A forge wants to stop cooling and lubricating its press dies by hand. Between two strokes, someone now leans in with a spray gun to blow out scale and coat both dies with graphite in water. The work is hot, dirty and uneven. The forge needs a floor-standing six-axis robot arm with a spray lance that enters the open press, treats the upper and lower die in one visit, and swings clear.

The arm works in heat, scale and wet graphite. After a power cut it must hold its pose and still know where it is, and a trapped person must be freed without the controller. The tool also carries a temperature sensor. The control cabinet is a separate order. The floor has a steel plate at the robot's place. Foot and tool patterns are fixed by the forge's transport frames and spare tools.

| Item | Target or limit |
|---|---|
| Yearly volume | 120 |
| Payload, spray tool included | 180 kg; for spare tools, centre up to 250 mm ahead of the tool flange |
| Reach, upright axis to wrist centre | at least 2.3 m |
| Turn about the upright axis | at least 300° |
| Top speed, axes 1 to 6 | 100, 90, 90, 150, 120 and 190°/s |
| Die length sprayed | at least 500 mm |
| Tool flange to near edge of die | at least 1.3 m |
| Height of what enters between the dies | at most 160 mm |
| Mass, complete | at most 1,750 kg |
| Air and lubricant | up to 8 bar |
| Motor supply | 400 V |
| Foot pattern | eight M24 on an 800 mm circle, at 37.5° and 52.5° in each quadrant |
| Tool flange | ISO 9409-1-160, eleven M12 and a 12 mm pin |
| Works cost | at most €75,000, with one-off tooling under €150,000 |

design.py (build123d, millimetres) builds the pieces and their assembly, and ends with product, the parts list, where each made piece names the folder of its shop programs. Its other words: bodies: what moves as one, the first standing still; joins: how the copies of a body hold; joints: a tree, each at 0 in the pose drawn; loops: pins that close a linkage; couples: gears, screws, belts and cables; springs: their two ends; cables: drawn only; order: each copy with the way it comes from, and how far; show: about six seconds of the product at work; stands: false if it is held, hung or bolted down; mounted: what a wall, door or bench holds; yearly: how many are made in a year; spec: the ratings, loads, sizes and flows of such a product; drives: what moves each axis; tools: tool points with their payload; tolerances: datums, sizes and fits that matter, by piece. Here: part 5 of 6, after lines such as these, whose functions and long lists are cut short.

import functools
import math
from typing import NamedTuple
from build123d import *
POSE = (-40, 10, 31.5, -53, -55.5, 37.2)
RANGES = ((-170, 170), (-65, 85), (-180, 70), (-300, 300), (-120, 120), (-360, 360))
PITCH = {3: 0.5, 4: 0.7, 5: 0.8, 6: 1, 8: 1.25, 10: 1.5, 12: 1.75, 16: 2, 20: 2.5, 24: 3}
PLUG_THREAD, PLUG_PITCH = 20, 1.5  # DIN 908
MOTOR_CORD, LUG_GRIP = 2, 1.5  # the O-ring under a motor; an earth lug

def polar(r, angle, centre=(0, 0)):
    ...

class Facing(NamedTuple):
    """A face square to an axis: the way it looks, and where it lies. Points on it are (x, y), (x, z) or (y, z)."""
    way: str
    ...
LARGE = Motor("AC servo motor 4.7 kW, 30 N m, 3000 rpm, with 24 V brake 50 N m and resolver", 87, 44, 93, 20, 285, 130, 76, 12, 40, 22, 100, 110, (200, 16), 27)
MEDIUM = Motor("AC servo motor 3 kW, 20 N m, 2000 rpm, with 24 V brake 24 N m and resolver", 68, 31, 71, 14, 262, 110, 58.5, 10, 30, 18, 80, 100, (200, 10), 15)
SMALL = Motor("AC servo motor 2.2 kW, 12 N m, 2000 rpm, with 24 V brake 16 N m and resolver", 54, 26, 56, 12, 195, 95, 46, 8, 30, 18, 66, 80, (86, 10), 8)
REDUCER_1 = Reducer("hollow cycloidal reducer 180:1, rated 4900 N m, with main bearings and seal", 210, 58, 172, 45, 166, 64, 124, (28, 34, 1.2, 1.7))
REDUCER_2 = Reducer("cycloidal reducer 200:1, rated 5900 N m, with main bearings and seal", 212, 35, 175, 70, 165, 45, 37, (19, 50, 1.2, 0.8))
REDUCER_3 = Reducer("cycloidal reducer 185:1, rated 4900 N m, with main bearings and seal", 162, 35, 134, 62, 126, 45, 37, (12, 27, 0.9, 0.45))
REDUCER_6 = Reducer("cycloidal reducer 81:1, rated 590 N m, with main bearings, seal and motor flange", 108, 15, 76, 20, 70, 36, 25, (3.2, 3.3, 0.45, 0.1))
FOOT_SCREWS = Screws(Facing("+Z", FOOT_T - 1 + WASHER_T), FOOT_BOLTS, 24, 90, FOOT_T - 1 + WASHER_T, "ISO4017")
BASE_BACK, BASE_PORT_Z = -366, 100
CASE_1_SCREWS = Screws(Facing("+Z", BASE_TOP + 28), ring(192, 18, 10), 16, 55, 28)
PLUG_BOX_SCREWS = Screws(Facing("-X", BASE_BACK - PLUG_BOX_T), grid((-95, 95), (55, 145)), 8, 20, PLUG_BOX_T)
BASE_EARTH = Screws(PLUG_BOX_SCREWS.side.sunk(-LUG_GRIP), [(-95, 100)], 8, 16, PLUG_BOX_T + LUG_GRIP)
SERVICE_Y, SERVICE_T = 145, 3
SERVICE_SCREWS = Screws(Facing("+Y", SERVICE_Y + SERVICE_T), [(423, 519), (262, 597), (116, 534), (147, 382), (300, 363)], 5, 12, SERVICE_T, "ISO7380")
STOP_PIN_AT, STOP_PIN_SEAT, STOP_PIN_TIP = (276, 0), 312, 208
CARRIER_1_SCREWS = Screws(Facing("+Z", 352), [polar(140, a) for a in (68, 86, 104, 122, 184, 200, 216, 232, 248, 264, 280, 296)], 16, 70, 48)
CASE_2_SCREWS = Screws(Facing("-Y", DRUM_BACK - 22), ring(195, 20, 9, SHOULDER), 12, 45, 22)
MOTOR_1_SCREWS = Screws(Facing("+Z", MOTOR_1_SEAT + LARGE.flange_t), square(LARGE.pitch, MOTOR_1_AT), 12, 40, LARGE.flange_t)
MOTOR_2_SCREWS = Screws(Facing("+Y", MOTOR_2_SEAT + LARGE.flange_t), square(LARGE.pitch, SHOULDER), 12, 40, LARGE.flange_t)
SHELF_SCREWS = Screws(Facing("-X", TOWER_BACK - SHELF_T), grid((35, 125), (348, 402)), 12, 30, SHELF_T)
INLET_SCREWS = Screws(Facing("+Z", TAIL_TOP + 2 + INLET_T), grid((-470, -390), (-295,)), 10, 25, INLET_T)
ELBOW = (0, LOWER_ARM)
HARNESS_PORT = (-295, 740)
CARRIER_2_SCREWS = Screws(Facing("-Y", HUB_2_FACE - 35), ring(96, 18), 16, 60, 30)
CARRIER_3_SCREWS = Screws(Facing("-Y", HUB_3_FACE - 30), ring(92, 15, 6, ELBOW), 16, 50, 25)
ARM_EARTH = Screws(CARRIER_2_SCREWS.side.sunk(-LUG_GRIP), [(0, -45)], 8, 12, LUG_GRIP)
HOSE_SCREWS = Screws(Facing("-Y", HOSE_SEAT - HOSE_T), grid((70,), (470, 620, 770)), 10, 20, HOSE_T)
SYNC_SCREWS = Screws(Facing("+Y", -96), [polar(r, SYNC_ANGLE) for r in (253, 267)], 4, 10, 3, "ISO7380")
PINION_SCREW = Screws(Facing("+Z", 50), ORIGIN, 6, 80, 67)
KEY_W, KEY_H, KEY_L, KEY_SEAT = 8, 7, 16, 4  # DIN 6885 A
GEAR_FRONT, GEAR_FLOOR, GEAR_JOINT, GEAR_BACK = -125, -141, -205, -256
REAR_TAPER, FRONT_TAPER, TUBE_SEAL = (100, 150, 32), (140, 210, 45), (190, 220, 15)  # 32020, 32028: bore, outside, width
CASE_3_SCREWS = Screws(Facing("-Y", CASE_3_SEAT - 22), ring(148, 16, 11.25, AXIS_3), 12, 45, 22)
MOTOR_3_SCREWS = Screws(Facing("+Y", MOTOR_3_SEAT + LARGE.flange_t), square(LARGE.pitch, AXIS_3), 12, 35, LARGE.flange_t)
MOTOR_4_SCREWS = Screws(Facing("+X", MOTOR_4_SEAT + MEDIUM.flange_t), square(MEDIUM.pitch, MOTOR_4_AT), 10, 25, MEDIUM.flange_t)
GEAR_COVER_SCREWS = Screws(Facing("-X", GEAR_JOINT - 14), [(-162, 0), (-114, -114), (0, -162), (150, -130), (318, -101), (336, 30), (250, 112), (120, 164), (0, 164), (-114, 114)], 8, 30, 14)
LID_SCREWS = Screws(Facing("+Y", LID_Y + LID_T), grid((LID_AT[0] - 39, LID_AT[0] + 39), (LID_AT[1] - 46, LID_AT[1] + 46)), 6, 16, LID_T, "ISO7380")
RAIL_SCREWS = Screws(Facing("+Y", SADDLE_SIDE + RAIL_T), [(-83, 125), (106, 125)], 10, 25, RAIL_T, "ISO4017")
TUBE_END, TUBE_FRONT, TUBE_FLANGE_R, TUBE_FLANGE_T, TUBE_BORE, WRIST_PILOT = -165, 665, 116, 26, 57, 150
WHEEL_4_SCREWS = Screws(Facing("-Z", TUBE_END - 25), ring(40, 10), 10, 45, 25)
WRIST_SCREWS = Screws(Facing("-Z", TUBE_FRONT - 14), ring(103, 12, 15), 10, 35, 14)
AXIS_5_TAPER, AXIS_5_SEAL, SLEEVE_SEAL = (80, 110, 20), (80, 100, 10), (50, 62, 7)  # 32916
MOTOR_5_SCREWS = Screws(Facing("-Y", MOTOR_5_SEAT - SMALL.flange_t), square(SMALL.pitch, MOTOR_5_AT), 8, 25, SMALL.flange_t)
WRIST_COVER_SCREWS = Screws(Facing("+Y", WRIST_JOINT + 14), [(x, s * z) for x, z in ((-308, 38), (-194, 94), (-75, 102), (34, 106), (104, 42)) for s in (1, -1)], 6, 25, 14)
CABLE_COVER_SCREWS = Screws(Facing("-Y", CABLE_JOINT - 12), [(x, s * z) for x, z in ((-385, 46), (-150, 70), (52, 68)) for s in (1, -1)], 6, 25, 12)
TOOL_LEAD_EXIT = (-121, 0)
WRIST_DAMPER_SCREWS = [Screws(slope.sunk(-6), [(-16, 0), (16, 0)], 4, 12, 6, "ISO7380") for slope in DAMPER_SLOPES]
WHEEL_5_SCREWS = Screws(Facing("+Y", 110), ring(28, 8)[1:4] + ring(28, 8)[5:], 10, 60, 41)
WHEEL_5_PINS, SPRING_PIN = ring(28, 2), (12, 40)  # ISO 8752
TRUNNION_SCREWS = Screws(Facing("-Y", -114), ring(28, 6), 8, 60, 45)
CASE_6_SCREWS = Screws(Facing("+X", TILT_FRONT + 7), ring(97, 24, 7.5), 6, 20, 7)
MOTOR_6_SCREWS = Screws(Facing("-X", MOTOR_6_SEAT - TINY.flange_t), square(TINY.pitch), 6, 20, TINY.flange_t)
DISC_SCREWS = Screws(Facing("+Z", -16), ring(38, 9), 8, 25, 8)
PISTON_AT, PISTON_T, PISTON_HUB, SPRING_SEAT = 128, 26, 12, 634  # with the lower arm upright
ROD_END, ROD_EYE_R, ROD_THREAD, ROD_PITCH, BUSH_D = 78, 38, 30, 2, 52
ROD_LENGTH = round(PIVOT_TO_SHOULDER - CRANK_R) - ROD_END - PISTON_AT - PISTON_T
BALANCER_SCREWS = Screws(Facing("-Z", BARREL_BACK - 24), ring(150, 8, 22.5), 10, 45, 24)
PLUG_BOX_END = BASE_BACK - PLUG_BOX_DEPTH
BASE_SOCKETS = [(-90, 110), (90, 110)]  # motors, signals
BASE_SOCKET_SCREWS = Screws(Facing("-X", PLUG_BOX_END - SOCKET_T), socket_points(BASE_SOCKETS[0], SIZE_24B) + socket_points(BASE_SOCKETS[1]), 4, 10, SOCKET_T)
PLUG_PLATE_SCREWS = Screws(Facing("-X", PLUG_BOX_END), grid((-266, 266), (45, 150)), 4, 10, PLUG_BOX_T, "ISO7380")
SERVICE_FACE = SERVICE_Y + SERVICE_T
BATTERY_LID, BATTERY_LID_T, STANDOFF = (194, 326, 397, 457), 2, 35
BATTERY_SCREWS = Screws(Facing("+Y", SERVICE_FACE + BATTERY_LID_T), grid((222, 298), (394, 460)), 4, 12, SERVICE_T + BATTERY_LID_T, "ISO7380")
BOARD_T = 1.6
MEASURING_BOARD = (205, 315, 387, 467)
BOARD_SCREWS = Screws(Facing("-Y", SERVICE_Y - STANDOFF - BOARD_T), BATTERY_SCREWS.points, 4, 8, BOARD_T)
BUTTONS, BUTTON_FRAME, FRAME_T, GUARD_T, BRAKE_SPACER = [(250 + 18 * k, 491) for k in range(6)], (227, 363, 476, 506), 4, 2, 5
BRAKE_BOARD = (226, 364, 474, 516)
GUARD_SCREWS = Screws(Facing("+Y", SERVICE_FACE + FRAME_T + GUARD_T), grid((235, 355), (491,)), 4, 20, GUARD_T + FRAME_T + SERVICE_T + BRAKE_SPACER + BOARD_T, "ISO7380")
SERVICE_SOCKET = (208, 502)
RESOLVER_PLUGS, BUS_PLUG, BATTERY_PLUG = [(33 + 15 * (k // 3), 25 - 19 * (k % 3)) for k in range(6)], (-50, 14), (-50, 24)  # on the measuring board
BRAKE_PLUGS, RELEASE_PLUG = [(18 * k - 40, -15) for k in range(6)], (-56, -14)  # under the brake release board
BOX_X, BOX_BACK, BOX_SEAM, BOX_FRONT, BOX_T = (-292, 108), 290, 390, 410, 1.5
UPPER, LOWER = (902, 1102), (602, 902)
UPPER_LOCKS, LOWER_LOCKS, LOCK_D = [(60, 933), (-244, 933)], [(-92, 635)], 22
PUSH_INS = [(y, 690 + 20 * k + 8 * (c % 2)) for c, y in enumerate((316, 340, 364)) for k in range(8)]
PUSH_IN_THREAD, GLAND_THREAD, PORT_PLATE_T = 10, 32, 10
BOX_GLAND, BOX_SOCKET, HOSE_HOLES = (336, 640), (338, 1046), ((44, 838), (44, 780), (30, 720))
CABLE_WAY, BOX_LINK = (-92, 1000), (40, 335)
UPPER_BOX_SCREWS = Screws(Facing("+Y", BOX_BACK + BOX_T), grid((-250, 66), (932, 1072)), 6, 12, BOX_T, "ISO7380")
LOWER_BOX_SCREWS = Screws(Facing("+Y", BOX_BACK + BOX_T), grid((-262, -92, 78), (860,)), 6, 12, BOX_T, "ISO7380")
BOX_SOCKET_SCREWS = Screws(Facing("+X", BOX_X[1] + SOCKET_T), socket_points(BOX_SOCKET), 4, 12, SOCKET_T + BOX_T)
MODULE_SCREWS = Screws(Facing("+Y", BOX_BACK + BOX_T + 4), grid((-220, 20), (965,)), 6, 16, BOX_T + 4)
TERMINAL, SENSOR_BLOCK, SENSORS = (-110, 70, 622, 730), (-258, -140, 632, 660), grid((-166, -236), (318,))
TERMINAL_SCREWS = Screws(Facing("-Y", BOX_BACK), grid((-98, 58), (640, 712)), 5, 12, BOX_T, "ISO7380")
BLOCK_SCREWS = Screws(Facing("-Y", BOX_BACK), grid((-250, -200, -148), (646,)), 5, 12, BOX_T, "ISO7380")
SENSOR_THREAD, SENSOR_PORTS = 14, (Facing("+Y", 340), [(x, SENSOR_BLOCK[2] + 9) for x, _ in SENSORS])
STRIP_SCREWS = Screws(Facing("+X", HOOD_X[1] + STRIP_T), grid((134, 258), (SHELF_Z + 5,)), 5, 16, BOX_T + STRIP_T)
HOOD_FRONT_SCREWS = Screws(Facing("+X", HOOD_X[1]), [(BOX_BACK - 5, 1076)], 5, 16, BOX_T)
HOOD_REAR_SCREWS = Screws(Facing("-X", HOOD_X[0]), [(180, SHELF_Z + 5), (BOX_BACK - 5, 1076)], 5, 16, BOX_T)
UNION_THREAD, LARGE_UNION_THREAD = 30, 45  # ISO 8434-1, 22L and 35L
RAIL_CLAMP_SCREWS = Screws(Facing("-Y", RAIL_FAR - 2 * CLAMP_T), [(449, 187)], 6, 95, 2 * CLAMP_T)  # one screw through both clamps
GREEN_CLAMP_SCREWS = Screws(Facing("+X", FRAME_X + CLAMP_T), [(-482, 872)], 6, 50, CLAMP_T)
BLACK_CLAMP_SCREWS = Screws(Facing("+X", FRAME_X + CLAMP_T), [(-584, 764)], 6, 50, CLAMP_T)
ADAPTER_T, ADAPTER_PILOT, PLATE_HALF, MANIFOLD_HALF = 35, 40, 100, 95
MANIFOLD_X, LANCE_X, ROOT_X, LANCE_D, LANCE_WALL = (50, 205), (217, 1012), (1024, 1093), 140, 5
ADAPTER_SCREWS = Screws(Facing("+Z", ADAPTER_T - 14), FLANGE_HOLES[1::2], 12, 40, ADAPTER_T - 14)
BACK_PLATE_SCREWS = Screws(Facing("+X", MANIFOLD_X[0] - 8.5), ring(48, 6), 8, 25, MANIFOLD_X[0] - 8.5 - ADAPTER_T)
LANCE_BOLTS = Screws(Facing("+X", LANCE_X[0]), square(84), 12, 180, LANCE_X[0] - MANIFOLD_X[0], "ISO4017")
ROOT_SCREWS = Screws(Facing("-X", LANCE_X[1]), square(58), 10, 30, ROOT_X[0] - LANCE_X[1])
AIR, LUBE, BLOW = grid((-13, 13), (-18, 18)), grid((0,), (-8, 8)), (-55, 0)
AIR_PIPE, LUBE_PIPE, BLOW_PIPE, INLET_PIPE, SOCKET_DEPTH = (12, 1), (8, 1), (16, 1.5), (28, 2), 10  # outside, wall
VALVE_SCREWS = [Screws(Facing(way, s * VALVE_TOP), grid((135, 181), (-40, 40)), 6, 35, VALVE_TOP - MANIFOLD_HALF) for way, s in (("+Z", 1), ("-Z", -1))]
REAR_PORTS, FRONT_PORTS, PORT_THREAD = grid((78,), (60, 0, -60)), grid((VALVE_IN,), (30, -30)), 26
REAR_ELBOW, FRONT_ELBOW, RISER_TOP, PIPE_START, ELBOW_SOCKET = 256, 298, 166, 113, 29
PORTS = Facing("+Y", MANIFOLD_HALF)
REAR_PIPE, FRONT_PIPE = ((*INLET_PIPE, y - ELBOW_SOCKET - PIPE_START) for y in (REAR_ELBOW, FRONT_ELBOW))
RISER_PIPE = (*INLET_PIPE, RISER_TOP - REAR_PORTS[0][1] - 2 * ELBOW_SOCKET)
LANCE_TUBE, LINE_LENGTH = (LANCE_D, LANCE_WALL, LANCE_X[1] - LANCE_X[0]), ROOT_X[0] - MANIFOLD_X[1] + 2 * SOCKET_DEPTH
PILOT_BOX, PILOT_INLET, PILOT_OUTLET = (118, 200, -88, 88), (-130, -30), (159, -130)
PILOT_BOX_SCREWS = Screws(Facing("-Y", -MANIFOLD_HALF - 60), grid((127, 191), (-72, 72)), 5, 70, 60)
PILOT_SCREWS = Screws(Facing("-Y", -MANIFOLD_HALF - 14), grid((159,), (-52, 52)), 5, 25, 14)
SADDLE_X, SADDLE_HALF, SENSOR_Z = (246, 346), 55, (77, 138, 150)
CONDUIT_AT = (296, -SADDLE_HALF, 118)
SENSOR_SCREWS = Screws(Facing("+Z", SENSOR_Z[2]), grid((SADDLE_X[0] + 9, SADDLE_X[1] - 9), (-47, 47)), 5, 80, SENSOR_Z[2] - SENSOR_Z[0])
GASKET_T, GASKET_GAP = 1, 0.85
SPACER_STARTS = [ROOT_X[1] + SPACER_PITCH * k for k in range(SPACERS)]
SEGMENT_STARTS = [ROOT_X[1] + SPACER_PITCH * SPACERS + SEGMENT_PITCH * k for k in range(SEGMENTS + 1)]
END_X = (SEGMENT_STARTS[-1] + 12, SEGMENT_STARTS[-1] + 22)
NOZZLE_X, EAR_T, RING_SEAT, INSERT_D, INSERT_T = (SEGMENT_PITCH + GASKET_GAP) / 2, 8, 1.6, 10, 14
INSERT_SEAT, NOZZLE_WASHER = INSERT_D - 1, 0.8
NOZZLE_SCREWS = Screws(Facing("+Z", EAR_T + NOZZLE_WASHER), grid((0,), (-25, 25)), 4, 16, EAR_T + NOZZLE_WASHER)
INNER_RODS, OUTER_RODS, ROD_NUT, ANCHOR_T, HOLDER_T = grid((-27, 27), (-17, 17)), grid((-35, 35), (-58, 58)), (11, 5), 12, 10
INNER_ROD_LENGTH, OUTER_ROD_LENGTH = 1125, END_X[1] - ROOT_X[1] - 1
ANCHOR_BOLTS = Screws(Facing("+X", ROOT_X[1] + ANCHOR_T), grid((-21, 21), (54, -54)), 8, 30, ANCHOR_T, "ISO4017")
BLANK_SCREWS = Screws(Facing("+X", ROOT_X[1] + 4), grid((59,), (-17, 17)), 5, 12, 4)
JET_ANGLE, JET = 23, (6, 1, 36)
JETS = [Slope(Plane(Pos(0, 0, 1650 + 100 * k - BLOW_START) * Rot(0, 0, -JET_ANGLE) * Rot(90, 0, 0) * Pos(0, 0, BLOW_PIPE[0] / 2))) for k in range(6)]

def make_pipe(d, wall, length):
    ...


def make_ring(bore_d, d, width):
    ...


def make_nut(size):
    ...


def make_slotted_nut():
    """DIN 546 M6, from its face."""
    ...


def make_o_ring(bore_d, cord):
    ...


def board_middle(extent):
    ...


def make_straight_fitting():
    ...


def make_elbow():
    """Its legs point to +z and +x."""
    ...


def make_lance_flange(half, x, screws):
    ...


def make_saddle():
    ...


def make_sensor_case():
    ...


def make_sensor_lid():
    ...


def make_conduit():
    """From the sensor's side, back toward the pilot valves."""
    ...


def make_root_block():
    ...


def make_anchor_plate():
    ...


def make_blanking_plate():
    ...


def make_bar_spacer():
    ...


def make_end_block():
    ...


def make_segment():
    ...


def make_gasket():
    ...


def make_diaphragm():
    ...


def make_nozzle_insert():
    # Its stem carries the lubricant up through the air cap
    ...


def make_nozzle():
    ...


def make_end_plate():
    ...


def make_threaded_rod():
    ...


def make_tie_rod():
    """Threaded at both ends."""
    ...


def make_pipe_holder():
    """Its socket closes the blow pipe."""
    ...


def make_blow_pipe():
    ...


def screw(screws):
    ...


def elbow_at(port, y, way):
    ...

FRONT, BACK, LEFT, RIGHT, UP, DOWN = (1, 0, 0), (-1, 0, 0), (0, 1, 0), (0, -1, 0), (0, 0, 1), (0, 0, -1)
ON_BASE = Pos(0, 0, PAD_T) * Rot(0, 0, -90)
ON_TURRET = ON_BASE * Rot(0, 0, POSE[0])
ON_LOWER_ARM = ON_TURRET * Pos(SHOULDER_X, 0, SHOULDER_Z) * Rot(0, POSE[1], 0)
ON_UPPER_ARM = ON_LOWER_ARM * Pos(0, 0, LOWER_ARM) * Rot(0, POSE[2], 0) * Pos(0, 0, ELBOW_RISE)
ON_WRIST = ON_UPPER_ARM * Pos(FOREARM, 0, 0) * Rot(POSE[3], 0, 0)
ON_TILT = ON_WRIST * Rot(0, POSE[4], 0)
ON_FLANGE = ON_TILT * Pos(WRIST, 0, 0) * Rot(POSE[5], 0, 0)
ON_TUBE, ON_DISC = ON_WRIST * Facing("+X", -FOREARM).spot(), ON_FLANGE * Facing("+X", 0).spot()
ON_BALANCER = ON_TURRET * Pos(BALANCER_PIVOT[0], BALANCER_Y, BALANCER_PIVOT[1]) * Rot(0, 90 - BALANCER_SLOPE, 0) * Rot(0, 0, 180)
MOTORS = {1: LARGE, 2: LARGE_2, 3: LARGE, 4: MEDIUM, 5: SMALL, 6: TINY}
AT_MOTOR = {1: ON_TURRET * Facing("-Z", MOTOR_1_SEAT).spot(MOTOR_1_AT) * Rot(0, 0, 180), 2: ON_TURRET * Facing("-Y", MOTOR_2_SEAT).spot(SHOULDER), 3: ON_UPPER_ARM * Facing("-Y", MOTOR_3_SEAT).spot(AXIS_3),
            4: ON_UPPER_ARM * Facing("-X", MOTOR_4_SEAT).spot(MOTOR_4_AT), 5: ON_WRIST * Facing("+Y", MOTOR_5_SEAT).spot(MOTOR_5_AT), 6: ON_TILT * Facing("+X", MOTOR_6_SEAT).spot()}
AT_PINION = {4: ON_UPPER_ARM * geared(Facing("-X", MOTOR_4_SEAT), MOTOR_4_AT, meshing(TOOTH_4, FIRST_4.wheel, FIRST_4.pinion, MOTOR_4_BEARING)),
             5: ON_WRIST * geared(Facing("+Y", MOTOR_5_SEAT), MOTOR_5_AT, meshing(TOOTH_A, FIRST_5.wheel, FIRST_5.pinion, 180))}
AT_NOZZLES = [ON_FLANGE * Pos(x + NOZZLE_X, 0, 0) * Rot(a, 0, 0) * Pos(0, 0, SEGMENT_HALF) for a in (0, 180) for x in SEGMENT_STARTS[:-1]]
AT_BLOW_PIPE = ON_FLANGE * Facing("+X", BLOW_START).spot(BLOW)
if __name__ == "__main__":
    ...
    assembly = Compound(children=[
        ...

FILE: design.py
        ON_FLANGE * Facing("-Z", PILOT_BOX[3]).spot(PILOT_OUTLET) * make_ring(4, 8, 6),  # Outlet bushing
        *[ON_FLANGE * at * make_straight_fitting() for at in PORTS.spots(REAR_PORTS[:2])],  # Grey fitting
        *[ON_FLANGE * at * make_straight_fitting() for at in PORTS.spots(REAR_PORTS[2:] + FRONT_PORTS)],  # Yellow fitting
        *[ON_FLANGE * at * make_pipe(*REAR_PIPE) for at in Facing("+Y", PIPE_START).spots(REAR_PORTS)],  # Rear inlet pipe
        *[ON_FLANGE * at * make_pipe(*FRONT_PIPE) for at in Facing("+Y", PIPE_START).spots(FRONT_PORTS)],  # Front inlet pipe
        ON_FLANGE * Pos(REAR_PORTS[0][0], REAR_ELBOW, REAR_PORTS[0][1] + ELBOW_SOCKET) * make_pipe(*RISER_PIPE),  # Riser pipe
        *[elbow_at(port, REAR_ELBOW, way) * make_elbow() for port, way in zip(REAR_PORTS, (UP, BACK))],  # Grey elbow
        *[elbow_at(port, y, BACK) * make_elbow() for port, y in zip(REAR_PORTS[2:] + FRONT_PORTS, (REAR_ELBOW, FRONT_ELBOW, FRONT_ELBOW))],  # Yellow elbow
        ON_FLANGE * Location(Plane((REAR_PORTS[0][0], REAR_ELBOW, RISER_TOP), BACK, DOWN)) * make_elbow(),  # Riser elbow

        ON_FLANGE * make_lance_flange(PLATE_HALF, LANCE_X[0], LANCE_BOLTS),  # Lance flange
        *[ON_FLANGE * at * screw(LANCE_BOLTS) for at in LANCE_BOLTS.places],  # Lance bolt
        ON_FLANGE * Facing("+X", LANCE_X[0]).spot() * make_pipe(*LANCE_TUBE),  # Lance tube
        ON_FLANGE * make_lance_flange(LANCE_D / 2, ROOT_X[0], ROOT_SCREWS),  # Lance end
        *[ON_FLANGE * at * screw(ROOT_SCREWS) for at in ROOT_SCREWS.places],  # Root screw
        ON_FLANGE * make_saddle(),  # Saddle
        ON_FLANGE * make_sensor_case(),  # Sensor case
        ON_FLANGE * make_sensor_lid(),  # Sensor lid
        ON_FLANGE * Pos(sum(SADDLE_X) / 2, 0, SENSOR_Z[2] - 3) * make_ring(0, 44, 3),  # Sensor window
        ON_FLANGE * Pos(CONDUIT_AT) * make_conduit(),  # Sensor conduit
        *[ON_FLANGE * at * screw(SENSOR_SCREWS) for at in SENSOR_SCREWS.places],  # Sensor screw
        *[ON_FLANGE * at * make_pipe(*AIR_PIPE, LINE_LENGTH) for at in Facing("+X", MANIFOLD_X[1] - SOCKET_DEPTH).spots(AIR)],  # Air line
        *[ON_FLANGE * at * make_pipe(*LUBE_PIPE, LINE_LENGTH) for at in Facing("+X", MANIFOLD_X[1] - SOCKET_DEPTH).spots(LUBE)],  # Lubricant line
        *[ON_FLANGE * at * make_pipe(*BLOW_PIPE, LINE_LENGTH) for at in Facing("+X", MANIFOLD_X[1] - SOCKET_DEPTH).spots([BLOW])],  # Blow line

        ON_FLANGE * make_root_block(),  # Root block
        ON_FLANGE * make_blanking_plate(),  # Blanking plate
        *[ON_FLANGE * at * screw(BLANK_SCREWS) for at in BLANK_SCREWS.places],  # Blanking plate screw
        *[ON_FLANGE * Rot(a, 0, 0) * make_anchor_plate() for a in (0, 180)],  # Anchor plate
        *[ON_FLANGE * at * screw(ANCHOR_BOLTS) for at in ANCHOR_BOLTS.places],  # Anchor bolt
        *[ON_FLANGE * Pos(x, 0, 0) * make_gasket() for x in SPACER_STARTS + SEGMENT_STARTS],  # Gasket
        *[ON_FLANGE * Pos(x, 0, 0) * make_bar_spacer() for x in SPACER_STARTS],  # Bar spacer
        *[ON_FLANGE * Pos(x, 0, 0) * make_segment() for x in SEGMENT_STARTS[:-1]],  # Segment
        *[at * Pos(0, 0, -RING_SEAT - INSERT_T - GASKET_GAP) * make_diaphragm() for at in AT_NOZZLES],  # Diaphragm
        *[at * Pos(0, 0, -RING_SEAT - INSERT_T) * make_nozzle_insert() for at in AT_NOZZLES],  # Nozzle insert
        *[at * Pos(0, 0, -RING_SEAT / 2) * make_o_ring(24, 2) for at in AT_NOZZLES],  # Nozzle seal
        *[at * make_nozzle() for at in AT_NOZZLES],  # Nozzle
        *[at * Pos(*p, EAR_T) * make_ring(4.3, 9, NOZZLE_WASHER) for at in AT_NOZZLES for p in NOZZLE_SCREWS.points],  # Nozzle washer
        *[at * place * screw(NOZZLE_SCREWS) for at in AT_NOZZLES for place in NOZZLE_SCREWS.places],  # Nozzle screw
        ON_FLANGE * Pos(SEGMENT_STARTS[-1], 0, 0) * make_end_block(),  # End block
        ON_FLANGE * make_end_plate(),  # End plate
        *[ON_FLANGE * at * make_tie_rod() for at in Facing("+X", END_X[1] - OUTER_ROD_LENGTH).spots(OUTER_RODS)],  # Tie rod
        *[ON_FLANGE * at * make_slotted_nut() for at in Facing("+X", END_X[1] - ROD_NUT[1]).spots(OUTER_RODS)],  # Slotted nut
        *[ON_FLANGE * at * make_threaded_rod() for at in Facing("+X", ROOT_X[1] - 16 + INNER_ROD_LENGTH).spots(INNER_RODS)],  # Inner tie rod
        *[ON_FLANGE * Facing("+X", END_X[1] + HOLDER_T * (y < 0)).spot((y, z)) * make_nut(6) for y, z in INNER_RODS],  # Tie rod nut
        AT_BLOW_PIPE * make_blow_pipe(),  # Blow pipe
        *[AT_BLOW_PIPE * jet.sunk(2.2).spot() * make_pipe(*JET) for jet in JETS],  # Blow jet
        ON_FLANGE * make_pipe_holder(),  # Pipe holder
    ])

# ======== Product
IRON, CAST_ALUMINIUM, ALUMINIUM, GEAR_STEEL, C45 = "ductile iron", "aluminium A356", "aluminium 6061-T6", "case-hardening steel 16MnCr5", "steel C45"
S235, SHEET, STAINLESS, BRONZE, POM = "mild steel S235", "steel DC01", "stainless steel 304", "phosphor bronze", "acetal (POM)"
ORANGE, BLUE, GREY, LIGHT_GREY, WHITE = "#f57a00 paint", "#1820d8 paint", "#9c9ca2 paint", "#d2d2d2 paint", "#f2f2f2 paint"
SILVER, DARK = "#b8b8c0 anodised aluminium", "#3e3e3e anodised aluminium"
YELLOW, BLACK, DAMPER, STEEL, ZINC = "#d2b01e paint", "black plastic", "#e8e880 plastic", "steel", "zinc steel"
SCREWS = {
    "Foot bolt": (ON_BASE, FOOT_SCREWS), "Connector housing screw": (ON_BASE, PLUG_BOX_SCREWS), "Connector plate screw": (ON_BASE, PLUG_PLATE_SCREWS),
    "Base earth screw": (ON_BASE, BASE_EARTH), "Base socket screw": (ON_BASE, BASE_SOCKET_SCREWS), "Case 1 screw": (ON_BASE, CASE_1_SCREWS), "Carrier 1 screw": (ON_TURRET, CARRIER_1_SCREWS),
    "Motor 1 screw": (ON_TURRET, MOTOR_1_SCREWS, ORANGE), "Service plate screw": (ON_TURRET, SERVICE_SCREWS), "Battery lid screw": (ON_TURRET, BATTERY_SCREWS),
    "Board screw": (ON_TURRET, BOARD_SCREWS), "Guard screw": (ON_TURRET, GUARD_SCREWS, "blackened steel"), "Case 2 screw": (ON_TURRET, CASE_2_SCREWS),
    "Carrier 2 screw": (ON_LOWER_ARM, CARRIER_2_SCREWS), "Motor 2 screw": (ON_TURRET, MOTOR_2_SCREWS, ORANGE), "Arm earth screw": (ON_LOWER_ARM, ARM_EARTH),
    "Sync plate screw": (ON_LOWER_ARM, SYNC_SCREWS), "Hose frame screw": (ON_LOWER_ARM, HOSE_SCREWS), "Green clamp screw": (ON_LOWER_ARM, GREEN_CLAMP_SCREWS),
    "Black clamp screw": (ON_LOWER_ARM, BLACK_CLAMP_SCREWS), "Balancer screw": (ON_BALANCER, BALANCER_SCREWS), "Case 3 screw": (ON_UPPER_ARM, CASE_3_SCREWS),
    "Carrier 3 screw": (ON_LOWER_ARM, CARRIER_3_SCREWS), "Motor 3 screw": (ON_UPPER_ARM, MOTOR_3_SCREWS, ORANGE), "Gear cover screw": (ON_UPPER_ARM, GEAR_COVER_SCREWS),
    "Side lid screw": (ON_UPPER_ARM, LID_SCREWS, ORANGE), "Hose rail screw": (ON_UPPER_ARM, RAIL_SCREWS), "Rail clamp screw": (ON_UPPER_ARM, RAIL_CLAMP_SCREWS, "blackened steel"),
    "Motor 4 screw": (ON_UPPER_ARM, MOTOR_4_SCREWS, ORANGE), "Pinion 4 screw": (AT_PINION[4], PINION_SCREW), "Wheel 4 screw": (ON_TUBE, WHEEL_4_SCREWS),
    "Wrist screw": (ON_TUBE, WRIST_SCREWS, ORANGE), "Wrist cover screw": (ON_WRIST, WRIST_COVER_SCREWS, ORANGE), "Cable cover screw": (ON_WRIST, CABLE_COVER_SCREWS, ORANGE),
    "Upper damper screw": (ON_WRIST, WRIST_DAMPER_SCREWS[0]), "Lower damper screw": (ON_WRIST, WRIST_DAMPER_SCREWS[1]), "Motor 5 screw": (ON_WRIST, MOTOR_5_SCREWS),
    "Pinion 5 screw": (AT_PINION[5], PINION_SCREW), "Wheel 5 screw": (ON_TILT, WHEEL_5_SCREWS), "Trunnion screw": (ON_TILT, TRUNNION_SCREWS), "Case 6 screw": (ON_TILT, CASE_6_SCREWS),

    "Motor 6 screw": (ON_TILT, MOTOR_6_SCREWS), "Disc screw": (ON_DISC, DISC_SCREWS), "Box bracket screw": (ON_TURRET, SHELF_SCREWS), "Hood strip screw": (ON_TURRET, STRIP_SCREWS),
    "Hood front screw": (ON_TURRET, HOOD_FRONT_SCREWS), "Hood rear screw": (ON_TURRET, HOOD_REAR_SCREWS), "Upper box screw": (ON_TURRET, UPPER_BOX_SCREWS),
    "Lower box screw": (ON_TURRET, LOWER_BOX_SCREWS), "Box socket screw": (ON_TURRET, BOX_SOCKET_SCREWS), "Module screw": (ON_TURRET, MODULE_SCREWS),
    "Valve terminal screw": (ON_TURRET, TERMINAL_SCREWS), "Sensor block screw": (ON_TURRET, BLOCK_SCREWS), "Inlet bracket screw": (ON_TURRET, INLET_SCREWS),
    "Adapter screw": (ON_DISC, ADAPTER_SCREWS), "Back plate screw": (ON_FLANGE, BACK_PLATE_SCREWS), "Upper valve screw": (ON_FLANGE, VALVE_SCREWS[0]),
    "Lower valve screw": (ON_FLANGE, VALVE_SCREWS[1]), "Pilot valve screw": (ON_FLANGE, PILOT_SCREWS), "Pilot box screw": (ON_FLANGE, PILOT_BOX_SCREWS),
    "Lance bolt": (ON_FLANGE, LANCE_BOLTS), "Root screw": (ON_FLANGE, ROOT_SCREWS), "Sensor screw": (ON_FLANGE, SENSOR_SCREWS), "Blanking plate screw": (ON_FLANGE, BLANK_SCREWS),
    "Anchor bolt": (ON_FLANGE, ANCHOR_BOLTS),
}
COUNTS = {
    "Floor pad": 4, "Foot washer": 8, "Reducer 1 main bearing": 2, "Motor 1 bearing": 2, "Shoulder damper": 2, "Damper stud": 2, "Drum plug": 3, "Standoff": 4, "Board spacer": 2,
    "Guard nut": 2, "Reducer 2 main bearing": 2, "Motor 2 bearing": 2, "Boss plug": 4, "Jack hole plug": 2, "Cap bush": 2, "Eye bush": 2, "Reducer 3 main bearing": 2, "Motor 3 bearing": 2,
    "Gear cover dowel": 2, "Rail clamp": 2, "Yellow union": 3, "Yellow union nuts": 3, "Grey union": 2, "Grey union nuts": 2, "Motor 4 bearing": 2, "Inner ring 4": 2, "Outer ring 4": 2,
    "Wrist cover dowel": 2, "Wrist damper": 2, "Motor 5 bearing": 2, "Inner ring A": 2, "Outer ring A": 2, "Inner ring B": 2, "Outer ring B": 2, "Wheel 5 pin": 2, "Tilt cone": 2,
    "Tilt cup": 2, "Tilt seal": 2, "Reducer 6 main bearing": 2, "Motor 6 bearing": 2, "Upper lock": 2, "Upper lock tongue": 2, "Upper hinge": 2, "Upper hinge rivet": 4, "Lower hinge": 2,
    "Lower hinge rivet": 4, "Box socket nut": 4, "Push-in fitting": 24, "Pressure sensor": 2, "Sensor fitting": 2, "Lubricant inlet union": 2, "Lubricant inlet union nuts": 2, "Side plug": 2,
    "Rear plug": 3, "Valve block": 2, "Grey fitting": 2, "Yellow fitting": 3, "Rear inlet pipe": 3, "Front inlet pipe": 2, "Grey elbow": 2, "Yellow elbow": 3, "Air line": 4,
    "Lubricant line": 2, "Anchor plate": 2, "Gasket": 19, "Bar spacer": 5, "Segment": 13, "Diaphragm": 26, "Nozzle insert": 26, "Nozzle seal": 26, "Nozzle": 26, "Nozzle washer": 52,
    "Nozzle screw": 52, "Tie rod": 4, "Slotted nut": 4, "Inner tie rod": 4, "Tie rod nut": 4, "Blow jet": 6,
    **{name: len(screws.points) for name, (_, screws, *_) in SCREWS.items()},
}
FRAMES = {"base": ON_BASE, "turret": ON_TURRET, "lower arm": ON_LOWER_ARM, "upper arm": ON_UPPER_ARM, "wrist": ON_WRIST, "tilt": ON_TILT, "flange": ON_FLANGE}
MOTOR_PARTS = {"housing": (0.22, CAST_ALUMINIUM, ORANGE), "stator": (0.38, "copper", "copper"), "rotor": (0.22, C45, STEEL), "bearing": (0.01, C45, STEEL), "brake": (0.12, C45, "blackened steel"),
               "resolver": (0.01, C45, ZINC), "cover": (0.03, CAST_ALUMINIUM, ORANGE)}  # share of the mass, material, finish
ROUND_SOCKET, LOCK = "circular panel socket M16, 8 poles, with nut", "quarter-turn enclosure lock M22, double bit, with nut and tongue"
VALVE_BLOCK, PYROMETER = "block of 4 air-piloted diaphragm valves, DN 11, 10 bar", "temperature sensor 24 V, 4 to 20 mA, in IP67 case with window and conduit elbow"


def point(frame, at=(0, 0, 0)):
    return [round(v, 4) for v in (frame * Pos(*at)).position]


def way(frame, along):
    return [round(v, 6) for v in (frame * Pos(*along)).position - frame.position]


def each(*names):
    """All copies of these pieces; a copy's own name stands for itself."""
    return [copy for name in names for copy in ([name] if name.rpartition("-")[2].isdigit() else [f"{name}-{k + 1}" for k in range(COUNTS.get(name, 1))])]


def thread(d, pitch, z0, z1, male=True, at=(0, 0)):
    return {"male": male, "d": d, "pitch": pitch, "from": [*at, z0], "to": [*at, z1]}


def sockets(points, size, z0, z1):
    return [thread(size, PITCH[size], z0, z1, False, at) for at in points]


def screwed_into(screws):
    return [{**thread(screws.size, PITCH[screws.size], 0, 0, False), "from": point(at, (0, 0, -screws.grip)), "to": point(at, (0, 0, -screws.grip - screws.reach))} for at in screws.places]


def made(folder, material, finish, *threads):
    return {"folder": folder, "material": material, "finish": finish, **({"threads": list(threads)} if threads else {})}


def bought(name, material, finish, grams, *threads):
    return {"bought": name, "material": material, "finish": finish, "grams": round(grams, 1), **({"threads": list(threads)} if threads else {})}


def along_bar(points, x0, x1):
    return [{**thread(6, PITCH[6], 0, 0, False), "from": [x0, *at], "to": [x1, *at]} for at in points]


def reducer_part(r, kg, *threads):
    return bought(r.name, C45, "#c4c4c4 paint", 1000 * kg, *threads)


def carrier(r, screws, centre=(0, 0)):
    return reducer_part(r, r.kg[1], *sockets([(u - centre[0], v - centre[1]) for u, v in screws.points], screws.size, r.height, r.height - screws.reach))


def taper(number, sizes, grams):
    return bought("taper roller bearing {}, {} x {} x {}".format(number, *sizes), "bearing steel 100Cr6", STEEL, grams)


def shaft_seal(sizes, grams):
    return bought("shaft seal DIN 3760 {} x {} x {}, FKM".format(*sizes), "rubber FKM", "black rubber", grams)


def union(size, finish, nuts=False):
    k = size / UNION_THREAD
    return bought(f"bulkhead union ISO 8434-1 {22 if k == 1 else 35}L, with nuts", S235, finish, (150 if nuts else 250) * k ** 3, thread(size, 2, 0, -34 * k, not nuts))


def straight_fitting(finish):
    return bought("straight stud fitting ISO 8434-1 28L, M26 x 1.5, with cutting ring and nut", S235, finish, 260, thread(PORT_THREAD, 1.5, 0, -12))


def elbow(finish):
    return bought("elbow fitting ISO 8434-1 28L, with cutting rings and nuts", S235, finish, 480)


def pipe_plug(d, pitch, length):
    return bought(f"taper plug DIN 906 M{d} x {pitch}, coated with sealant", STAINLESS, "stainless steel", d * length / 20, thread(d, pitch, 0, -length))


def grommet(wall):
    return bought(f"cable grommet, hole 30, bore 24, for a wall of {wall:g}", "rubber EPDM", "black rubber", 3)


def bushing(d, lead):
    return bought(f"sealing bushing, hole {d}, for a cable of {lead}", "rubber FKM", "black rubber", 1)


EARTH_LUG = bought("ring terminal M8, 6 mm2, with toothed washer", "copper", ZINC, 1.9)
NIPPLE = bought("grease nipple DIN 71412 A M8 x 1", S235, ZINC, 4, thread(8, 1, 0, -6))
OIL_PLUG = bought("screw plug DIN908 M20x1.5, steel, hexagon socket 10, with captive seal", S235, ZINC, 42, thread(PLUG_THREAD, PLUG_PITCH, 0, -14))
SOCKET = bought("rectangular bulkhead connector size 6B, 24 poles, 250 V 10 A", "aluminium A380", LIGHT_GREY, 140)
PUSH_IN = bought("push-in fitting M10 x 1 for 6 mm tube", "brass C360", "nickel", 12, thread(PUSH_IN_THREAD, 1, 0, -9))
KEY = bought(f"parallel key DIN 6885 A {KEY_W} x {KEY_H} x {KEY_L}", C45, STEEL, 6)
BALL_BEARING = {"bought": "BEARING 6205"}


def joined(kind, *pairs):
    """Copy by copy, or every copy of the one with the single copy of the other."""
    return [[a, b, kind] for first, second in pairs for a, b in zip(each(first), each(second) * len(each(first)))]


def hinge(name, on, moves, frame, axis=UP, **words):
    return {"name": name, "type": "hinge", "on": on, "moves": moves, "at": point(frame), "axis": way(frame, axis), **words}


def main_axis(number, on, moves, frame, axis):
    return hinge(f"axis {number}", on, moves, frame, axis, range=[end - POSE[number - 1] for end in RANGES[number - 1]])


def couple(follows, drive, ratio, follower, driver, **words):
    return {"follows": follows, "drive": drive, "ratio": ratio, "between": each(follower, driver), **words}


def put(frame, along, travel, *names):
    """One step for each name, or for each tuple of names that go in together."""
    return [{"put": [name] if name[0] == "@" else each(*([name] if isinstance(name, str) else name)), "from": way(frame, along), "travel": travel} for name in names]


def first(*names):
    return [{"put": each(*names)}]


def drive(*names, travel=None):
    return [step for name in names for frame, screws, *_ in [SCREWS[name]] for step in put(frame, screws.side.out, travel or screws.length + 5, name)]


def drive_from_side(name):
    """Screws of a flange on a tube."""
    frame, screws, *_ = SCREWS[name]
    return [{"put": [copy], "path": [way(frame, screws.side.out * (screws.length + 15)), way(frame, screws.side.plane.from_local_coords((2 * u, 2 * v)) - screws.side.plane.origin)]} for copy, (u, v) in zip(each(name), screws.points)]


def group(name, *steps):
    return [{"group": name, "steps": [step for some in steps for step in some]}]


def motor_with(k, *more):
    """Motor k with what its shaft carries."""
    return group(f"motor {k}", first(*(f"Motor {k} {part}" for part in MOTOR_PARTS)), put(AT_MOTOR[k], UP, 100, *[f"Motor {k} seal"] * (k < 6), *more))


def reducer_unit(k, *more):
    return (f"Reducer {k} case", f"Reducer {k} main bearing", f"Reducer {k} carrier", *more)


def shaft_group(tag, frame):
    return group(f"shaft {tag}", first(f"Pinion shaft {tag}"), put(frame, FRONT, 15, f"Key {tag}"), put(frame, DOWN, 50, f"Spur wheel {tag}", f"Spacer {tag}"))


def ball_bearing(tag, k):
    return f"Inner ring {tag}-{k}", f"Outer ring {tag}-{k}"


def lid_on(name):
    lift = way(ON_TURRET, (0, 0, 9))
    return [*group(name.lower(), first(f"{name} lid"), put(ON_TURRET, LEFT, 30, f"{name} lock"), put(ON_TURRET, RIGHT, 40, f"{name} lock tongue")), {"put": [f"@{name.lower()}"], "path": [lift, way(ON_TURRET, (0, 60, 0))]}]


def unions_in(frame, *names):
    return [step for name in names for step in put(frame, UP, 60, name) + put(frame, DOWN, 60, f"{name} nuts")]


def nozzles(side):
    """Of the upper side (0) or the lower (1)."""
    half = lambda name: tuple(each(name)[side * COUNTS[name] // 2:][:COUNTS[name] // 2])
    return put(ON_FLANGE, (UP, DOWN)[side], 30, *map(half, ("Diaphragm", "Nozzle insert", "Nozzle seal", "Nozzle", "Nozzle washer", "Nozzle screw")))


def on(body, spread, *points):
    """Stations of a cable, in that body's frame; the leads of a harness lie spread apart there."""
    return [(body, spread, at) for at in points]


def cable(number, d, stations, finish="black rubber"):
    lane = Vector(*polar(1, 137.5 * number), math.cos(2.1 * number)).normalized()
    points = [(FRAMES[body] * Pos(*at)).position for body, _, at in stations]
    headings = [((b - a).normalized() if a != b else Vector()) + ((c - b).normalized() if c != b else Vector()) for a, b, c in zip(points[:1] + points, points, points[1:] + points[-1:])]
    through = [[body, at + (lane - heading * lane.dot(heading)) * spread, heading] for (body, spread, _), at, heading in zip(stations, points, (h.normalized() for h in headings))]
    return {"d": d, "finish": finish, "through": [[body, [round(v, 1) for v in at], [round(v, 3) for v in heading]] for body, at, heading in through]}


def to_motor(k, body, lead):
    """Straight into its socket."""
    m, frame = MOTORS[k], FRAMES[body].inverse() * AT_MOTOR[k]
    return on(body, 6, *(point(frame, (-m.half - out, 0, -m.socket_at[0])) for out in (lead, 1)))


def from_base(socket):
    y, z = BASE_SOCKETS[socket]
    return (on("base", 8, (PLUG_BOX_END + 14, y, z), (PLUG_BOX_END + 40, y, z)) + on("base", 18, (BASE_BACK - 30, y / 4, BASE_PORT_Z), (-290, 0, BASE_PORT_Z), (-110, 0, 85), (-25, 0, 125), (0, 0, 205))
            + on("turret", 22, (0, 0, 400), (0, 0, 460)))


def from_board(extent, plug):
    """From a plug, through the turret's window."""
    (x, z), outward = board_middle(extent), extent is BRAKE_BOARD
    x, y, z = x + plug[0], SERVICE_Y - BOARD_T - (BRAKE_SPACER if outward else STANDOFF), z + plug[1] * (-1 if outward else 1)
    return on("turret", 0, (x, y, z), (x, y - 30, z)) + on("turret", 12, (min(x, 230) - 30, 40, 484), (140, 30, 485), (50, 30, 487))


OVER_GUIDE = on("turret", 10, (12, 30, 505))
UP_THE_ARM = (on("turret", 14, (8, -45, 535), (36, -125, 505), (100, -230, 478), (170, -340, 520), (220, -392, 640), (285, -390, 750))
              + on("lower arm", 20, (10, -300, 30), (30, -270, 150), (30, -285, 450), (-20, -295, 650), (-140, *HARNESS_PORT), (-245, -275, 880)) + on("upper arm", 14, (-245, -195, -310)))
THROUGH_TUBE = on("upper arm", 10, (-280, -105, -200), (-286, -30, -85), (-282, 0, -14), (GEAR_BACK, 0, 0), (TUBE_END, 0, 0)) + on("wrist", 10, (-700, 0, 0), (-440, 0, 0))
PAST_MOTOR_5 = on("wrist", 5, (-378, -36, 0), (-354, -88, 0), (-330, -122, 0), (-265, -130, 0), (-120, -142, 0))
TO_MOTORS = {
    1: on("turret", 8, (18, 60, 580)) + to_motor(1, "turret", 36),
    2: on("turret", 8, (20, 110, 580), (90, 200, 700), (160, 285, 770)) + to_motor(2, "turret", 36),
    3: UP_THE_ARM + on("upper arm", 8, (-235, -40, -250), (-185, 40, -208)) + to_motor(3, "upper arm", 36),
    4: UP_THE_ARM + on("upper arm", 6, (-235, -20, -270), (-160, 150, -250), (0, 168, -170), (76, 156, -85)) + to_motor(4, "upper arm", 24),
    5: UP_THE_ARM + THROUGH_TUBE + to_motor(5, "wrist", 36),
    6: UP_THE_ARM + THROUGH_TUBE + PAST_MOTOR_5 + on("wrist", 5, (-40, -156, 0), (-4, -130, 0)) + to_motor(6, "tilt", 40),
}
INTO_BOX = on("turret", 6, (14, 110, 580), (0, 185, 720), (0, 190, 830), (-50, 205, 950), (CABLE_WAY[0], 262, CABLE_WAY[1]), (CABLE_WAY[0], 305, CABLE_WAY[1])) + on("turret", 0, (CABLE_WAY[0], 335, 983))
DOWN_THE_BOXES = on("turret", 0, (13, 335, 960)) + on("turret", 6, (36, 335, 945), (*BOX_LINK, UPPER[0]), (20, 335, 850))
TO_TOOL = (on("wrist", 0, (20, -164, 0), (70, -130, 0), (95, *TOOL_LEAD_EXIT), (135, *TOOL_LEAD_EXIT))
           + on("flange", 0, (-20, -150, -130), (20, -40, -170), (55, -70, -140), (66, -124, -112), (76, -130, -56), (105, *PILOT_INLET), (141, *PILOT_INLET)))
EARTH, TUBE = "#9ac832 plastic", "blue plastic"
LEADS = [
    *((d, from_base(0) + TO_MOTORS[k]) for k, d in zip(MOTORS, (12, 12, 12, 8, 8, 8))),
    *((6, from_board(MEASURING_BOARD, plug) + OVER_GUIDE + TO_MOTORS[k]) for k, plug in zip(MOTORS, RESOLVER_PLUGS)),
    *((5, from_board(BRAKE_BOARD, plug) + OVER_GUIDE + TO_MOTORS[k]) for k, plug in zip(MOTORS, BRAKE_PLUGS)),
    *((6, from_base(1) + from_board(*end)[::-1]) for end in ((MEASURING_BOARD, BUS_PLUG), (BRAKE_BOARD, RELEASE_PLUG))),
    (3, on("turret", 0, (215, SERVICE_FACE - 19, 445), (205, 120, 447), (190, 112, 450), (187, 96, 451), (197, 92, 451)) + from_board(MEASURING_BOARD, BATTERY_PLUG)[:1]),
    (4, on("turret", 0, (SERVICE_SOCKET[0], SERVICE_FACE - 16, SERVICE_SOCKET[1]), (212, 112, 503), (238, 108, 507)) + from_board(BRAKE_BOARD, RELEASE_PLUG)[:1]),
    (7, from_base(1) + INTO_BOX),
    (6, on("turret", 0, (BOX_X[1] - 14, *BOX_SOCKET), (45, 336, 1040), (-5, 335, 1012), (-12, 335, 983))),
    (6, DOWN_THE_BOXES + on("turret", 0, (0, 335, 780), (0, 335, TERMINAL[3] - 4))),
    *((4, DOWN_THE_BOXES + on("turret", 0, (x + 40, y, 828), (x, y, 805), (x, y, SENSOR_BLOCK[3] + 125))) for x, y in SENSORS),
    (6, INTO_BOX[::-1] + UP_THE_ARM + THROUGH_TUBE + PAST_MOTOR_5 + TO_TOOL),
    (4, on("flange", 0, (*PILOT_OUTLET, 42), (*PILOT_OUTLET, 95), (180, -100, 116), (CONDUIT_AT[0] - 80, CONDUIT_AT[1] - 30, CONDUIT_AT[2]))),
    (5, on("base", 0, (PLUG_BOX_END + 14, BASE_SOCKETS[0][0], 160), (PLUG_BOX_END + 90, BASE_SOCKETS[0][0], 150), point(BASE_EARTH.places[0], (9, 0, 3))), EARTH),
    (5, on("base", 0, point(BASE_EARTH.places[0], (0, 9, 3)), (BASE_BACK - 50, -70, BASE_PORT_Z)) + from_base(0)[2:] + UP_THE_ARM[:6]
     + on("lower arm", 0, (0, -300, -10), (0, -200, -30), point(ARM_EARTH.places[0], (0, 9, 3))), EARTH),
    # Air tubes in the lower box: the valve terminal's supply and its 24 outlets, and both pressure sensors' taps
    (10, on("turret", 0, (BOX_X[0], 342, HOSE_HOLES[2][1]), (-262, 352, 716), (-150, 352, 700), (TERMINAL[0], 340, 690)), TUBE),
    *((6, on("turret", 0, (x, SENSOR_PORTS[0].at + 14, z), (x - 10, 378, z + 20), (x - 18, 374, z + 100), (BOX_X[0] + 20, 350, hole), (BOX_X[0], 342, hole)), TUBE) for (x, z), (_, hole) in zip(SENSOR_PORTS[1], HOSE_HOLES)),
    *((6, on("turret", 0, *([(TERMINAL[1] - 4 - 1.2 * (z - TERMINAL[3]), y - 4, TERMINAL[3] - 4), (TERMINAL[1] - 0.7 * (z - TERMINAL[3]), y, z - 6)] if z > TERMINAL[3] else [(TERMINAL[1], y - 4, z)]), (BOX_X[1] - 10, y, z)), TUBE) for y, z in PUSH_INS),
]

SHAFTS = "4AB"
product = {
    "name": "Six-axis forging robot with die-spray lance",
    "yearly": 120,
    "pieces": {
        "Floor pad": made("floor_pad", "structural steel S355", GREY),
        "Base": made("base", IRON, ORANGE),
        "Foot washer": {"bought": "ISO7089 M24"},
        "Base plug": OIL_PLUG,
        "Connector housing": made("connector_housing", S235, GREY),
        "Connector plate": made("connector_plate", S235, GREY),
        "Motor socket": bought("rectangular bulkhead connector size 24B, modular inserts, 500 V, 9 x 40 A, 9 x 16 A and earth", "aluminium A380", LIGHT_GREY, 330),
        "Signal socket": SOCKET,
        "Base earth lug": EARTH_LUG,
        "Reducer 1 case": reducer_part(REDUCER_1, REDUCER_1.kg[0]),
        "Reducer 1 main bearing": reducer_part(REDUCER_1, REDUCER_1.kg[2]),
        "Reducer 1 carrier": carrier(REDUCER_1, CARRIER_1_SCREWS),
        "Reducer 1 centre gear": reducer_part(REDUCER_1, 7),
        "Reducer 1 input gear": reducer_part(REDUCER_1, REDUCER_1.kg[3]),
        "Motor 1 seal": {"bought": f"ORING {LARGE.spigot}x{MOTOR_CORD}", "material": "rubber FKM"},
        "Turret": made("turret", IRON, ORANGE, *sockets([STOP_PIN_AT], 24, STOP_PIN_SEAT, STOP_PIN_SEAT + 40)),
        "Stop pin": made("stop_pin", C45, ZINC, thread(24, PITCH[24], 8, 34)),
        "Guide tube": made("guide_tube", POM, "#5a2f1c plastic"),
        "Shoulder damper": made("shoulder_damper", "TPU", DAMPER),
        "Damper stud": made("damper_stud", "alloy steel 42CrMo4", ZINC, thread(20, PITCH[20], 6, 26)),
        "Drum plug": OIL_PLUG,
        "Tower plug": OIL_PLUG,
        "Service plate": made("service_plate", S235, "#6690b0 paint"),
        "Battery lid": made("battery_lid", S235, GREY),
        "Battery": bought("lithium battery pack 7.2 V 2.6 Ah with protection circuit, thermistor and plug", "ABS", "blue plastic", 110),
        "Standoff": bought("hexagon standoff M4 x 35, tapped through", "brass C360", "nickel", 9, thread(4, 0.7, 0, STANDOFF, male=False)),
        "Measuring board": made("measuring_board", "FR4", "green plastic"),
        "Brake release board": made("brake_release_board", "FR4", "green plastic"),
        "Board spacer": bought("aluminium spacer 8 x 4.3 x 5", ALUMINIUM, "aluminium", 0.5),
        "Button frame": made("button_frame", POM, BLACK),
        "Button guard": made("button_guard", S235, ORANGE),
        "Guard nut": {"bought": "ISO4032 M4"},
        "Service socket": bought(ROUND_SOCKET, "zinc", "nickel", 30, thread(16, 1, 0, -16)),
        "Service socket nut": bought(ROUND_SOCKET, "zinc", "nickel", 5, thread(16, 1, 0, 4, male=False)),
        "Reducer 2 case": reducer_part(REDUCER_2, REDUCER_2.kg[0]),
        "Reducer 2 main bearing": reducer_part(REDUCER_2, REDUCER_2.kg[2]),
        "Reducer 2 carrier": carrier(REDUCER_2, CARRIER_2_SCREWS),
        "Reducer 2 input gear": reducer_part(REDUCER_2, REDUCER_2.kg[3]),
        "Motor 2 seal": {"bought": f"ORING {LARGE.spigot}x{MOTOR_CORD}", "material": "rubber FKM"},
        "Lower arm": made("lower_arm", IRON, ORANGE),
        "Boss plug": OIL_PLUG,
        "Arm earth lug": EARTH_LUG,
        "Sync plate": made("sync_plate", "stainless steel 304", "stainless steel"),
        "Hose frame": made("hose_frame", S235, BLUE),
        "Green clamp": bought("twin hose clamp DIN 3015-3, 2 x 28", "PP", "#0f8a55 plastic", 65),
        "Black clamp": bought("twin hose clamp DIN 3015-3, 2 x 28", "PP", BLACK, 65),
        "Balancer barrel": made("balancer_barrel", IRON, ORANGE),
        "Balancer cap": made("balancer_cap", IRON, ORANGE),
        "Jack hole plug": {"bought": "ISO4026 M12x12"},
        "Rod bush": made("rod_bush", BRONZE, "bronze"),
        "Cap bush": made("eye_bush", BRONZE, "bronze"),
        "Outer spring": made("outer_spring", "spring steel", "blackened steel"),
        "Inner spring": made("inner_spring", "spring steel", "blackened steel"),
        "Piston": made("piston", C45, STEEL, thread(ROD_THREAD, ROD_PITCH, PISTON_HUB, -PISTON_T, male=False)),
        "Piston rod": made("piston_rod", "alloy steel 42CrMo4", "chrome", thread(ROD_THREAD, ROD_PITCH, PISTON_HUB - 8, -PISTON_T), thread(ROD_THREAD, ROD_PITCH, ROD_LENGTH + 8, ROD_LENGTH + 37)),
        "Rod eye": made("rod_eye", C45, ORANGE, thread(ROD_THREAD, ROD_PITCH, -ROD_END, 40 - ROD_END, male=False)),
        "Eye bush": made("eye_bush", BRONZE, "bronze"),
        "Pivot pin": made("pivot_pin", "alloy steel 42CrMo4", STEEL),
        "Crank pin": made("crank_pin", "alloy steel 42CrMo4", STEEL),
        "Pivot set screw": {"bought": "ISO4026 M10x30"},
        "Pivot nipple": NIPPLE,
        "Crank set screw": {"bought": "ISO4026 M10x30"},
        "Crank nipple": NIPPLE,
        "Reducer 3 case": reducer_part(REDUCER_3, REDUCER_3.kg[0]),
        "Reducer 3 main bearing": reducer_part(REDUCER_3, REDUCER_3.kg[2]),
        "Reducer 3 carrier": carrier(REDUCER_3, CARRIER_3_SCREWS, ELBOW),
        "Reducer 3 input gear": reducer_part(REDUCER_3, REDUCER_3.kg[3]),
        "Motor 3 seal": {"bought": f"ORING {LARGE.spigot}x{MOTOR_CORD}", "material": "rubber FKM"},
        "Arm housing": made("arm_housing", IRON, ORANGE),
        "Elbow plug": OIL_PLUG,
        "Gear cover": made("gear_cover", CAST_ALUMINIUM, ORANGE),
        "Gear cover dowel": {"bought": "ISO2338 8x20"},
        "Gear cover plug": OIL_PLUG,
        "Cable sleeve": made("cable_sleeve", C45, ZINC),
        "Side lid": made("side_lid", S235, ORANGE),
        "Cable guide": made("cable_guide", S235, "#141414 paint"),
        "Cable guide plug": bought("tube plug, bore 30", "rubber EPDM", "black rubber", 6),
        "Hose rail": made("hose_rail", "structural steel S355", BLUE),
        "Rail clamp": bought("twin hose clamp DIN 3015-3, 2 x 28", "PP", "#4c4c4c plastic", 65),
        "Yellow union": union(UNION_THREAD, YELLOW),
        "Yellow union nuts": union(UNION_THREAD, YELLOW, nuts=True),
        "Grey union": union(UNION_THREAD, ZINC),
        "Grey union nuts": union(UNION_THREAD, ZINC, nuts=True),
        "Motor 4 seal": {"bought": f"ORING {MEDIUM.spigot}x{MOTOR_CORD}", "material": "rubber FKM"},
        "Motor 4 pinion": made("motor_pinion", GEAR_STEEL, STEEL),
        "Pinion shaft 4": made("pinion_shaft_4", GEAR_STEEL, STEEL),
        "Spur wheel 4": made("spur_wheel_4", GEAR_STEEL, STEEL),
        "Spacer 4": made("spacer", C45, STEEL),
        "Key 4": KEY,
        "Inner ring 4": BALL_BEARING,
        "Outer ring 4": BALL_BEARING,
        "Wheel 4": made("wheel_4", GEAR_STEEL, STEEL),
        "Tube shim": made("tube_shim", STAINLESS, "stainless steel"),
        "Arm tube": made("arm_tube", IRON, ORANGE),
        "Front cone": taper("32028", FRONT_TAPER, 3250),
        "Front cup": taper("32028", FRONT_TAPER, 1750),
        "Rear cone": taper("32020", REAR_TAPER, 1235),
        "Rear cup": taper("32020", REAR_TAPER, 665),
        "Tube seal": shaft_seal(TUBE_SEAL, 190),
        "Sleeve seal": shaft_seal(SLEEVE_SEAL, 13),
        "Wrist housing": made("wrist_housing", IRON, ORANGE),
        "Wrist cover": made("wrist_cover", CAST_ALUMINIUM, ORANGE),
        "Wrist cover dowel": {"bought": "ISO2338 6x20"},
        "Wrist cover plug": OIL_PLUG,
        "Cable cover": made("cable_cover", CAST_ALUMINIUM, ORANGE),
        "Wrist bushing": bushing(10, 6),
        "Wrist damper": made("wrist_damper", "TPU", DAMPER),
        "Motor 5 seal": {"bought": f"ORING {SMALL.spigot}x{MOTOR_CORD}", "material": "rubber FKM"},
        "Motor 5 pinion": made("motor_pinion", GEAR_STEEL, STEEL),
        "Pinion shaft A": made("pinion_shaft_a", GEAR_STEEL, STEEL),
        "Spur wheel A": made("spur_wheel_a", GEAR_STEEL, STEEL),
        "Spacer A": made("spacer", C45, STEEL),
        "Key A": KEY,
        "Inner ring A": BALL_BEARING,
        "Outer ring A": BALL_BEARING,
        "Pinion shaft B": made("pinion_shaft_b", GEAR_STEEL, STEEL),
        "Spur wheel B": made("spur_wheel_b", GEAR_STEEL, STEEL),
        "Spacer B": made("spacer", C45, STEEL),
        "Key B": KEY,
        "Inner ring B": BALL_BEARING,
        "Outer ring B": BALL_BEARING,
        "Wheel 5": made("wheel_5", GEAR_STEEL, STEEL),
        "Trunnion": made("trunnion", C45, STEEL),
        "Wheel 5 pin": bought("spring pin ISO 8752 {} x {}".format(*SPRING_PIN), "spring steel", "blackened steel", 22),
        "Tilt shim": made("tilt_shim", STAINLESS, "stainless steel"),
        "Tilt cone": taper("32916", AXIS_5_TAPER, 370),
        "Tilt cup": taper("32916", AXIS_5_TAPER, 190),
        "Tilt seal": shaft_seal(AXIS_5_SEAL, 45),
        "Tilt body": made("tilt_body", IRON, ORANGE),
        "Reducer 6 case": reducer_part(REDUCER_6, REDUCER_6.kg[0], *sockets(MOTOR_6_SCREWS.points, 6, -REDUCER_6.depth, 14 - REDUCER_6.depth)),
        "Reducer 6 main bearing": reducer_part(REDUCER_6, REDUCER_6.kg[2]),
        "Reducer 6 carrier": carrier(REDUCER_6, DISC_SCREWS),
        "Reducer 6 input gear": reducer_part(REDUCER_6, REDUCER_6.kg[3]),
        "Turning disc": made("turning_disc", C45, ZINC),
        "Box bracket": made("box_bracket", S235, BLUE),
        "Hood": made("hood", SHEET, "#3c3c3e paint"),
        "Hood strip": made("hood_strip", S235, GREY),
        "Upper box": made("upper_box", SHEET, WHITE),
        "Upper lid": made("upper_lid", SHEET, WHITE),
        "Upper lock": bought(LOCK, "zinc", BLACK, 35, thread(LOCK_D, 1.5, 0, -20)),
        "Upper lock tongue": bought(LOCK, S235, ZINC, 40, thread(LOCK_D, 1.5, -BOX_T, -20, male=False)),
        "Upper hinge": bought("enclosure lid hinge, film type", "PA6", BLACK, 5),
        "Upper hinge rivet": {"bought": "RIVET 4x5.5", "finish": "blackened steel"},
        "Lower box": made("lower_box", SHEET, LIGHT_GREY),
        "Lower lid": made("lower_lid", SHEET, LIGHT_GREY),
        "Lower lock": bought(LOCK, "zinc", LIGHT_GREY, 35, thread(LOCK_D, 1.5, 0, -20)),
        "Lower lock tongue": bought(LOCK, S235, ZINC, 40, thread(LOCK_D, 1.5, -BOX_T, -20, male=False)),
        "Lower hinge": bought("enclosure lid hinge, film type", "PA6", BLACK, 5),
        "Lower hinge rivet": {"bought": "RIVET 4x5.5", "finish": "blackened steel"},
        "Box socket": SOCKET,
        "Box socket nut": {"bought": "ISO4032 M4"},
        "Link grommet": grommet(2 * BOX_T),
        "Back grommet": grommet(BOX_T),
        "Fieldbus module": bought("fieldbus I/O station 24 V 2 A, 16 outputs, 4 analogue inputs, with fused terminals", "PA6", "light grey plastic", 620),
        "Port plate": made("port_plate", ALUMINIUM, "aluminium"),
        "Push-in fitting": PUSH_IN,
        "Box gland": bought("cable gland M32 x 1.5, with blanking insert", "brass C360", "nickel", 85, thread(GLAND_THREAD, 1.5, 0, -10)),
        "Valve terminal": bought("valve terminal, 12 double solenoid valves 24 V 1 W, 10 bar", ALUMINIUM, "white plastic", 1900, *screwed_into(TERMINAL_SCREWS)),
        "Sensor block": made("sensor_block", ALUMINIUM, "aluminium"),
        "Pressure sensor": bought("pressure sensor 0 to 10 bar, 24 V, 4 to 20 mA, with display", "stainless steel 304", "stainless steel", 230, thread(SENSOR_THREAD, 1.5, 0, -11)),
        "Sensor fitting": PUSH_IN,
        "Inlet bracket": made("inlet_bracket", S235, BLUE),
        "Air inlet union": union(LARGE_UNION_THREAD, YELLOW),
        "Air inlet union nuts": union(LARGE_UNION_THREAD, YELLOW, nuts=True),
        "Lubricant inlet union": union(UNION_THREAD, ZINC),
        "Lubricant inlet union nuts": union(UNION_THREAD, ZINC, nuts=True),
        "Tool adapter": made("tool_adapter", ALUMINIUM, "#141414 anodised aluminium"),
        "Adapter dowel": {"bought": "ISO2338 12x24"},
        "Back plate": made("back_plate", "aluminium 7075-T6", SILVER),
        "Manifold": made("manifold", ALUMINIUM, DARK),
        "Side plug": pipe_plug(10, 1, 8),
        "Rear plug": pipe_plug(12, 1.5, 10),
        "Valve block": bought(VALVE_BLOCK, POM, "#eadfc4 plastic", 340),
        "Pilot valves": bought("pilot valve bank, 8 solenoid valves 24 V 1 W, 10 bar", ALUMINIUM, BLACK, 520),
        "Pilot box": made("pilot_box", POM, "white plastic"),
        "Inlet bushing": bushing(10, 6),
        "Outlet bushing": bushing(8, 4),
        "Grey fitting": straight_fitting(ZINC),
        "Yellow fitting": straight_fitting(YELLOW),
        "Rear inlet pipe": made("rear_inlet_pipe", STAINLESS, "stainless steel"),
        "Front inlet pipe": made("front_inlet_pipe", STAINLESS, "stainless steel"),
        "Riser pipe": made("riser_pipe", STAINLESS, "stainless steel"),
        "Grey elbow": elbow(ZINC),
        "Yellow elbow": elbow(YELLOW),
